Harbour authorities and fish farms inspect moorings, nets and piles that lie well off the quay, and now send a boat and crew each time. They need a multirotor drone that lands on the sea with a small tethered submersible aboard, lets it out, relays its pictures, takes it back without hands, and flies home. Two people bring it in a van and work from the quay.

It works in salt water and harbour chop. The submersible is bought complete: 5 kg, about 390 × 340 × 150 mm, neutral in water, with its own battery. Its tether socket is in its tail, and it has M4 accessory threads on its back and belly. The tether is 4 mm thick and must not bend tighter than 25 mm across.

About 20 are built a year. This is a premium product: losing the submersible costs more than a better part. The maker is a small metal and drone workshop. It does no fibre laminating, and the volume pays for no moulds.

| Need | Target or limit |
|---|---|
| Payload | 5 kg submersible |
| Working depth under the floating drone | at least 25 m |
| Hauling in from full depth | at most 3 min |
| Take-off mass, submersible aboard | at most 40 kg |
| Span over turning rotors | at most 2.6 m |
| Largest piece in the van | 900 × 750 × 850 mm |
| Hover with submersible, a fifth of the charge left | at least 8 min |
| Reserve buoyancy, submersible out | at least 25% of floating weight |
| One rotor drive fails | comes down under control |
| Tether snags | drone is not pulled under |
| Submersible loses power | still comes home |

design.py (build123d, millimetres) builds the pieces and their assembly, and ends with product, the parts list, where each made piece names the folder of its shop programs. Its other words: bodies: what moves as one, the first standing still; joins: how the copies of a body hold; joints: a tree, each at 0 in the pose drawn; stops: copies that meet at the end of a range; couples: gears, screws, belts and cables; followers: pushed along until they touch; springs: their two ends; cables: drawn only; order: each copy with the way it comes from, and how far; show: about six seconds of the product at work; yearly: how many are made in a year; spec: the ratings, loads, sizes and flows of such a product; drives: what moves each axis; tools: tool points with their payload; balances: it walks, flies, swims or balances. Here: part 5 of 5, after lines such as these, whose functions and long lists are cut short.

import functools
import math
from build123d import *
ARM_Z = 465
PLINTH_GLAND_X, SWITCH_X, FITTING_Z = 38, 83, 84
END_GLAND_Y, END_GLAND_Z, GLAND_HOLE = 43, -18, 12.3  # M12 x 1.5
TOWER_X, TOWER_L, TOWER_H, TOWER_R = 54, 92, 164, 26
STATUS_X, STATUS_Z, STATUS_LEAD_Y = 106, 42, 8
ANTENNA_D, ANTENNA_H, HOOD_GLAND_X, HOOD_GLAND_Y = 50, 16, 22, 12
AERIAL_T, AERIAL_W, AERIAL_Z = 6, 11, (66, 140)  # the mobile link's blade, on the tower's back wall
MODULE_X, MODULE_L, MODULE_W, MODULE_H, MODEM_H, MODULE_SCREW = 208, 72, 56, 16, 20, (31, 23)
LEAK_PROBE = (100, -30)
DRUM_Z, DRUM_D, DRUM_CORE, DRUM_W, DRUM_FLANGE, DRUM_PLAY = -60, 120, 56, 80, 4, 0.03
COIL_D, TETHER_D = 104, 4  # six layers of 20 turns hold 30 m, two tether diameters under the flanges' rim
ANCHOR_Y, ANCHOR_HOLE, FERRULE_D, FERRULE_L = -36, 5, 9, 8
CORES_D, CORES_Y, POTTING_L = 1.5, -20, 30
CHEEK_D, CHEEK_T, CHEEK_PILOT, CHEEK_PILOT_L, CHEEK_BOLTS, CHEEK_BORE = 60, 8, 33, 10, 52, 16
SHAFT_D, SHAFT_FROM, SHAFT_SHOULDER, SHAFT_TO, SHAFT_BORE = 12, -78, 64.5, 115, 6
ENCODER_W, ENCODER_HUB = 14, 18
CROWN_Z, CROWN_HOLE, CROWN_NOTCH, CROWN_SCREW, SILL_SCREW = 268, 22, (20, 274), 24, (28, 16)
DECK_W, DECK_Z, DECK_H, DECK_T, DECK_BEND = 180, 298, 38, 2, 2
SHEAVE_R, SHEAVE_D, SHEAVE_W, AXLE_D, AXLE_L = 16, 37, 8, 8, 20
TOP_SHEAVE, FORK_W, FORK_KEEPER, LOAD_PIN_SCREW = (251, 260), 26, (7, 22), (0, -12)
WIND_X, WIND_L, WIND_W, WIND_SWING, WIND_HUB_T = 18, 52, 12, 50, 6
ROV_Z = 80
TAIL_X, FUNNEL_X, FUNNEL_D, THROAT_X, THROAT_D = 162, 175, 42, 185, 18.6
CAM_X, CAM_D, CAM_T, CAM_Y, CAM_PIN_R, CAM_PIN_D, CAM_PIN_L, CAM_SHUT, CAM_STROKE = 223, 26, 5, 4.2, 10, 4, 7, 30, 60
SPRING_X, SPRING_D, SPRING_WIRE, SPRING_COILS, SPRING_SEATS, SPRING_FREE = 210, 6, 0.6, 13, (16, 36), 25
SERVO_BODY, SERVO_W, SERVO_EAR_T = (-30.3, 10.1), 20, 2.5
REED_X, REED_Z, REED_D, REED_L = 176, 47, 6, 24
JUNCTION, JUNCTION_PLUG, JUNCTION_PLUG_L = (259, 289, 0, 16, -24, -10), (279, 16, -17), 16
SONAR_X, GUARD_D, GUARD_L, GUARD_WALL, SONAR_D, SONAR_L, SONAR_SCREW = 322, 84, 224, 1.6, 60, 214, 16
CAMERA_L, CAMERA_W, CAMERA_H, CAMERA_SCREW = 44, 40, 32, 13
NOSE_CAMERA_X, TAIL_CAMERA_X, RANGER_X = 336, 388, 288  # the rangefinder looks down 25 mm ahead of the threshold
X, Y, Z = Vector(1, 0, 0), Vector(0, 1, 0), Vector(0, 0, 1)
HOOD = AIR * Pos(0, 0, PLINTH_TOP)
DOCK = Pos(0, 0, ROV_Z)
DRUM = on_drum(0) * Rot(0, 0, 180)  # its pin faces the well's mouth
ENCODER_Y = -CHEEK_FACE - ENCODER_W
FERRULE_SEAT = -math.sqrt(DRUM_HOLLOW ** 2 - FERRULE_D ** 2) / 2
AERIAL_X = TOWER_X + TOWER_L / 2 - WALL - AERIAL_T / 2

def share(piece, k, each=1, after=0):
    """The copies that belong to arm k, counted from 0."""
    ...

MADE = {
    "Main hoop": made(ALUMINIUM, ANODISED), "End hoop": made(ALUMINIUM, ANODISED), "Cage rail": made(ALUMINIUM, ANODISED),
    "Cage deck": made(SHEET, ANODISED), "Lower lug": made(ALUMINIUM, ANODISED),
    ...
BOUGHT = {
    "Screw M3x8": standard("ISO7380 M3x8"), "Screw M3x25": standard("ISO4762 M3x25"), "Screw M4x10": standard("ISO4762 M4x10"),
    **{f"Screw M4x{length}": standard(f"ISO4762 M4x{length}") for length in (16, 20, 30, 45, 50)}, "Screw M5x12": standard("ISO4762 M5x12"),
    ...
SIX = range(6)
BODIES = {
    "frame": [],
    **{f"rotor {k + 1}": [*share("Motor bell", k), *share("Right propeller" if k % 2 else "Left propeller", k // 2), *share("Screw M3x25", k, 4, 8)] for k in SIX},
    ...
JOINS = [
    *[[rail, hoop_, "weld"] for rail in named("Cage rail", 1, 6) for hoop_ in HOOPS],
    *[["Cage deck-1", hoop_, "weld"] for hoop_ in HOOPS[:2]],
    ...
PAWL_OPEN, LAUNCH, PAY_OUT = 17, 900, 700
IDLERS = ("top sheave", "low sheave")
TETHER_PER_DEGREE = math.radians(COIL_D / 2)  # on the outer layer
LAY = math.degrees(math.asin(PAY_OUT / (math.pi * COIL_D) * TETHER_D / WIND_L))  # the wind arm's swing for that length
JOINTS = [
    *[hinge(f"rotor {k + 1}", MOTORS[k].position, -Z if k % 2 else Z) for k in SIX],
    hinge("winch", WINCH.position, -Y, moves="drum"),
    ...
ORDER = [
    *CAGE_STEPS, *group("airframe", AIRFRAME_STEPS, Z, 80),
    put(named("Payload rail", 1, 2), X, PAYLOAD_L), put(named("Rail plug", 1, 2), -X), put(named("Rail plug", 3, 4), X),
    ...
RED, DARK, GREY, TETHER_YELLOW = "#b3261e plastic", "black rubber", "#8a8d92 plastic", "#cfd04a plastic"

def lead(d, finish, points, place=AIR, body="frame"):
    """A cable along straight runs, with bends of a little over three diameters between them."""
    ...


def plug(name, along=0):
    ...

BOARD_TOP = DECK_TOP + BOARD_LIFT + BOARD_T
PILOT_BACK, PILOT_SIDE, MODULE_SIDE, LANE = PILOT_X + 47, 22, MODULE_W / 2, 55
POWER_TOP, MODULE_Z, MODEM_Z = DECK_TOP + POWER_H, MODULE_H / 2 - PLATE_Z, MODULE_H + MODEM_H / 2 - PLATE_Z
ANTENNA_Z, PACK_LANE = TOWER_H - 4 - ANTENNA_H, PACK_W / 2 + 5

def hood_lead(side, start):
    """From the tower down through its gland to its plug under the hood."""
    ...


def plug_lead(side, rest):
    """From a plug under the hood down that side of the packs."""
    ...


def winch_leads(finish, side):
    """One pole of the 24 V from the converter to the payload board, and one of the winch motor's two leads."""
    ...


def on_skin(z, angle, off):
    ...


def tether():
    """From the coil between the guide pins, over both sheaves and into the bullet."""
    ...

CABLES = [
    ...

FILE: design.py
    lead(2, GREY, [(STATUS_X, STATUS_LEAD_Y, STATUS_Z + 8), (94, STATUS_LEAD_Y, STATUS_Z + 8), (68, STATUS_LEAD_Y, 110), (68, STATUS_LEAD_Y, ANTENNA_Z)], HOOD),  # status lamp
    hood_lead(1, [(TOWER_X, HOOD_GLAND_Y, ANTENNA_Z), (TOWER_X, HOOD_GLAND_Y, ANTENNA_Z - 14)]),  # satellite receiver
    plug_lead(1, [(-30, PACK_LANE, 66), (-160, PACK_LANE, 66), (-160, 34, 52), (-160, PILOT_SIDE, 52)]),  # on to the autopilot
    hood_lead(-1, [(AERIAL_X - AERIAL_T / 2, 0, ANTENNA_Z - 14), (84, 0, ANTENNA_Z - 14), (60, -HOOD_GLAND_Y, ANTENNA_Z - 14)]),  # mobile aerial
    plug_lead(-1, [(-30, -PACK_LANE, 95), (100, -PACK_LANE, 95), (132, -PACK_LANE, 64), (196, -PACK_LANE, 64), (196, -PACK_LANE, MODEM_Z), (196, -MODULE_SIDE, MODEM_Z)]),  # on to its modem
    *winch_leads(RED, 1), *winch_leads(DARK, -1),
    lead(2.5, GREY, [(*plug("encoder"), BOARD_TOP), (*plug("encoder"), 58), (plug("encoder")[0], -60, 58), (130, -62, 42), (90, -84, 37.5), (0, ENCODER_Y + ENCODER_W / 2, 30),
                     (0, ENCODER_Y + ENCODER_W / 2, DRUM_Z + CHEEK_D / 2)]),  # drum encoder
    lead(2.5, GREY, [(*plug("link"), BOARD_TOP), (*plug("link"), 52), (plug("link")[0], -50, 52), (-160, -50, 52), (-160, -PILOT_SIDE, 52)]),  # board to autopilot
    lead(2, GREY, [(*plug("leak"), BOARD_TOP), (*plug("leak"), 50), (plug("leak")[0], -53, 50), (plug("leak")[0], -53, -45), (150, LEAK_PROBE[1], -82),
                   (130, LEAK_PROBE[1], -96), (LEAK_PROBE[0] + 12, LEAK_PROBE[1], -96)]),  # leak probe
    lead(5, DARK, [(*plug("dock"), BOARD_TOP), (*plug("dock"), 58), (plug("dock")[0], 52, 58), (plug("dock")[0], 52, 12), (plug("dock")[0], END_GLAND_Y, END_GLAND_Z),
                   (308, END_GLAND_Y, END_GLAND_Z), (300, 50, -110), (290, 50, -300), *[Vector(JUNCTION_PLUG) + (0, y, ROV_Z - ARM_Z) for y in (34, JUNCTION_PLUG_L)]]),  # dock cable
    lead(2.5, DARK, [(WIND_X + SERVO_BODY[1], 0, DECK_Z - 22), (60, 0, DECK_Z - 22), (110, 0, CROWN_Z), (165, 0, CROWN_Z), (205, 30, 236), (250, 30, 236), (269, 30, 150),
                     (269, 30, ROV_Z - 17), (269, JUNCTION[3], ROV_Z - 17)], Pos()),  # level-wind servo
    lead(2.5, DARK, [(262, JUNCTION[3], -17), (262, 34, -17), (CAM_X + 10, 34, -17)], DOCK),  # release servo
    lead(4, TETHER_YELLOW, [(REED_X + REED_L, 0, REED_Z), (208, 0, REED_Z), (232, -26, 44), (262, -38, 14), (268, -34, -17), (268, JUNCTION[2], -17)], DOCK),  # reed switch
    lead(3, DARK, [(TOP_SHEAVE[0] + 7, 20, TOP_SHEAVE[1]), (270, 20, TOP_SHEAVE[1]), (278, 20, 165), (303, 8, 130), (303, 8, ROV_Z - 17),
                   (JUNCTION[1], 8, ROV_Z - 17)], Pos()),  # load pin
    lead(5, DARK, [(-232, -MODULE_SIDE, MODULE_Z), (-232, -52, MODULE_Z), (-232, -52, 64), (-110, -PACK_LANE, 68), (-40, -PACK_LANE, FITTING_Z), (PLINTH_GLAND_X, -PACK_LANE, FITTING_Z),
                   (PLINTH_GLAND_X, -106, FITTING_Z), on_skin(51, 292, 20), on_skin(38, 298, 14), on_skin(21, 303, 9), on_skin(0, 309, 8), on_skin(-22, 316, 8),
                   on_skin(-45, 325, 16), on_skin(-58, 334, 24), (280, -80, -52), (SONAR_X, -56, -44), (SONAR_X, -7, -44)]),  # acoustic receiver
    lead(3, DARK, [(SONAR_X + 7, 0, -44), (TAIL_CAMERA_X - CAMERA_L / 2, 0, -44)]),  # tail camera
    lead(4, DARK, [(-238, MODULE_SIDE, END_GLAND_Z), (-238, END_GLAND_Y, END_GLAND_Z), (-302, END_GLAND_Y, END_GLAND_Z), (-330, END_GLAND_Y, -116),
                   (-330, CAMERA_W / 2, -116)]),  # nose camera
    lead(3, DARK, [(CAMERA_L / 2 - NOSE_CAMERA_X, 0, -110), (-RANGER_X - 11, 0, -110)]),  # rangefinder
    lead(3, GREY, [(0, ENCODER_Y - 28, DRUM_Z), (0, -120, DRUM_Z), (-80, -120, -48), (-86, -16, -48), (-86, -16, -12), (-152, -16, -12), (-162, -16, MODEM_Z),
                   (MODULE_L / 2 - MODULE_X, -16, MODEM_Z)]),  # slip ring
    lead(TETHER_D, TETHER_YELLOW, [(0, -DRUM_CORE / 2, ANCHOR_Y), (0, FERRULE_SEAT + FERRULE_L, ANCHOR_Y)], DRUM, "drum"),  # the tether's anchored end
    lead(CORES_D, TETHER_YELLOW, [(0, FERRULE_SEAT + FERRULE_L, ANCHOR_Y), (0, -9.5, ANCHOR_Y), (0, -9.5, CORES_Y), (0, 0, CORES_Y), (0, 0, SHAFT_FROM + 8)], DRUM, "drum"),  # its cores
    tether(),
]


product = {
    "name": "Sea-air hexacopter with a tethered submersible",
    "yearly": 20,
    "pieces": {**{name: {"folder": name.lower().replace(" ", "_").replace("-", "_"), **piece} for name, piece in MADE.items()}, **BOUGHT},
    "bodies": BODIES,
    "joins": JOINS,
    "joints": JOINTS,
    "stops": [{"joint": "launch", "at": 0, "between": ["Bullet-1", "Dock-1"]}],
    "couples": [{"follows": "winch", "drive": "launch", "ratio": 1 / TETHER_PER_DEGREE, "cable": True}],
    "followers": [{"joint": name, "between": [pawl, "Release cam-1"], "toward": -1} for name, pawl in (("upper pawl", "Pawl-1"), ("lower pawl", "Pawl-2"))],
    "springs": [{"copy": copy, "from": [name, [SPRING_X, 0, ROV_Z + s * SPRING_SEATS[0]]], "to": ["frame", [SPRING_X, 0, ROV_Z + s * SPRING_SEATS[1]]]}
                for copy, name, s in (("Pawl spring-1", "upper pawl", 1), ("Pawl spring-2", "lower pawl", -1))],
    "drives": [
        *[{"joint": f"rotor {k + 1}", "by": [*share("Motor stator", k), *share("Motor bell", k)], "rated": 3, "peak": 5.5, "speed": 24000} for k in SIX],
        {"joint": "winch", "by": ["Winch gear motor-1", "Winch gear output-1"], "rated": 2.4, "peak": 2.4, "speed": 300},  # the clutch slips there; the gear motor itself is rated for 6
        *[{"joint": name, "by": [f"Servo case-{k}", f"Servo output-{k}"], "rated": 1.1, "peak": 3.2, "speed": 360} for name, k in (("release", 1), ("level wind", 2))],
        *[{"joint": f"thruster {k + 1}", "by": ["Submersible hull-1", *share("Thruster propeller", k)], "rated": 0.15, "peak": 0.25, "speed": 24000} for k in SIX]],
    "tools": [{"on": "Dock-1", "at": [THROAT_X, 0, ROV_Z], "payload_kg": 5}],
    "balances": True,
    "cables": CABLES,
    "order": ORDER,
    "show": [
        {"move": {f"rotor {k + 1}": 1080 for k in SIX}, "seconds": 1.5, "steady": True},
        {"move": {"release": CAM_STROKE}, "seconds": 0.5},
        {"move": {"launch": PAY_OUT, "level wind": LAY, **{name: math.degrees(PAY_OUT / SHEAVE_R) for name in IDLERS},
                  **{f"thruster {k + 1}": 1440 for k in SIX}}, "seconds": 1.5},
        {"move": {"launch": 0, "level wind": 0, **{name: 0 for name in IDLERS}, **{f"thruster {k + 1}": 0 for k in SIX}}, "seconds": 1.5},
        {"move": {"release": 0}, "seconds": 0.5},
        {"move": {f"rotor {k + 1}": 2160 for k in SIX}, "seconds": 1.5, "steady": True}],
    "spec": {
        "grams": 34200,
        "volts": 44.4,
        "loads": [*[{"on": f"Motor saddle-{k + 1}", "newtons": 153, "way": Z} for k in (0, 1)],  # a rotor's peak thrust
                  {"on": "Float base-1", "newtons": 82, "way": Z},  # a float, fully under
                  {"joint": "winch", "newton_metres": 2.4}]},
}
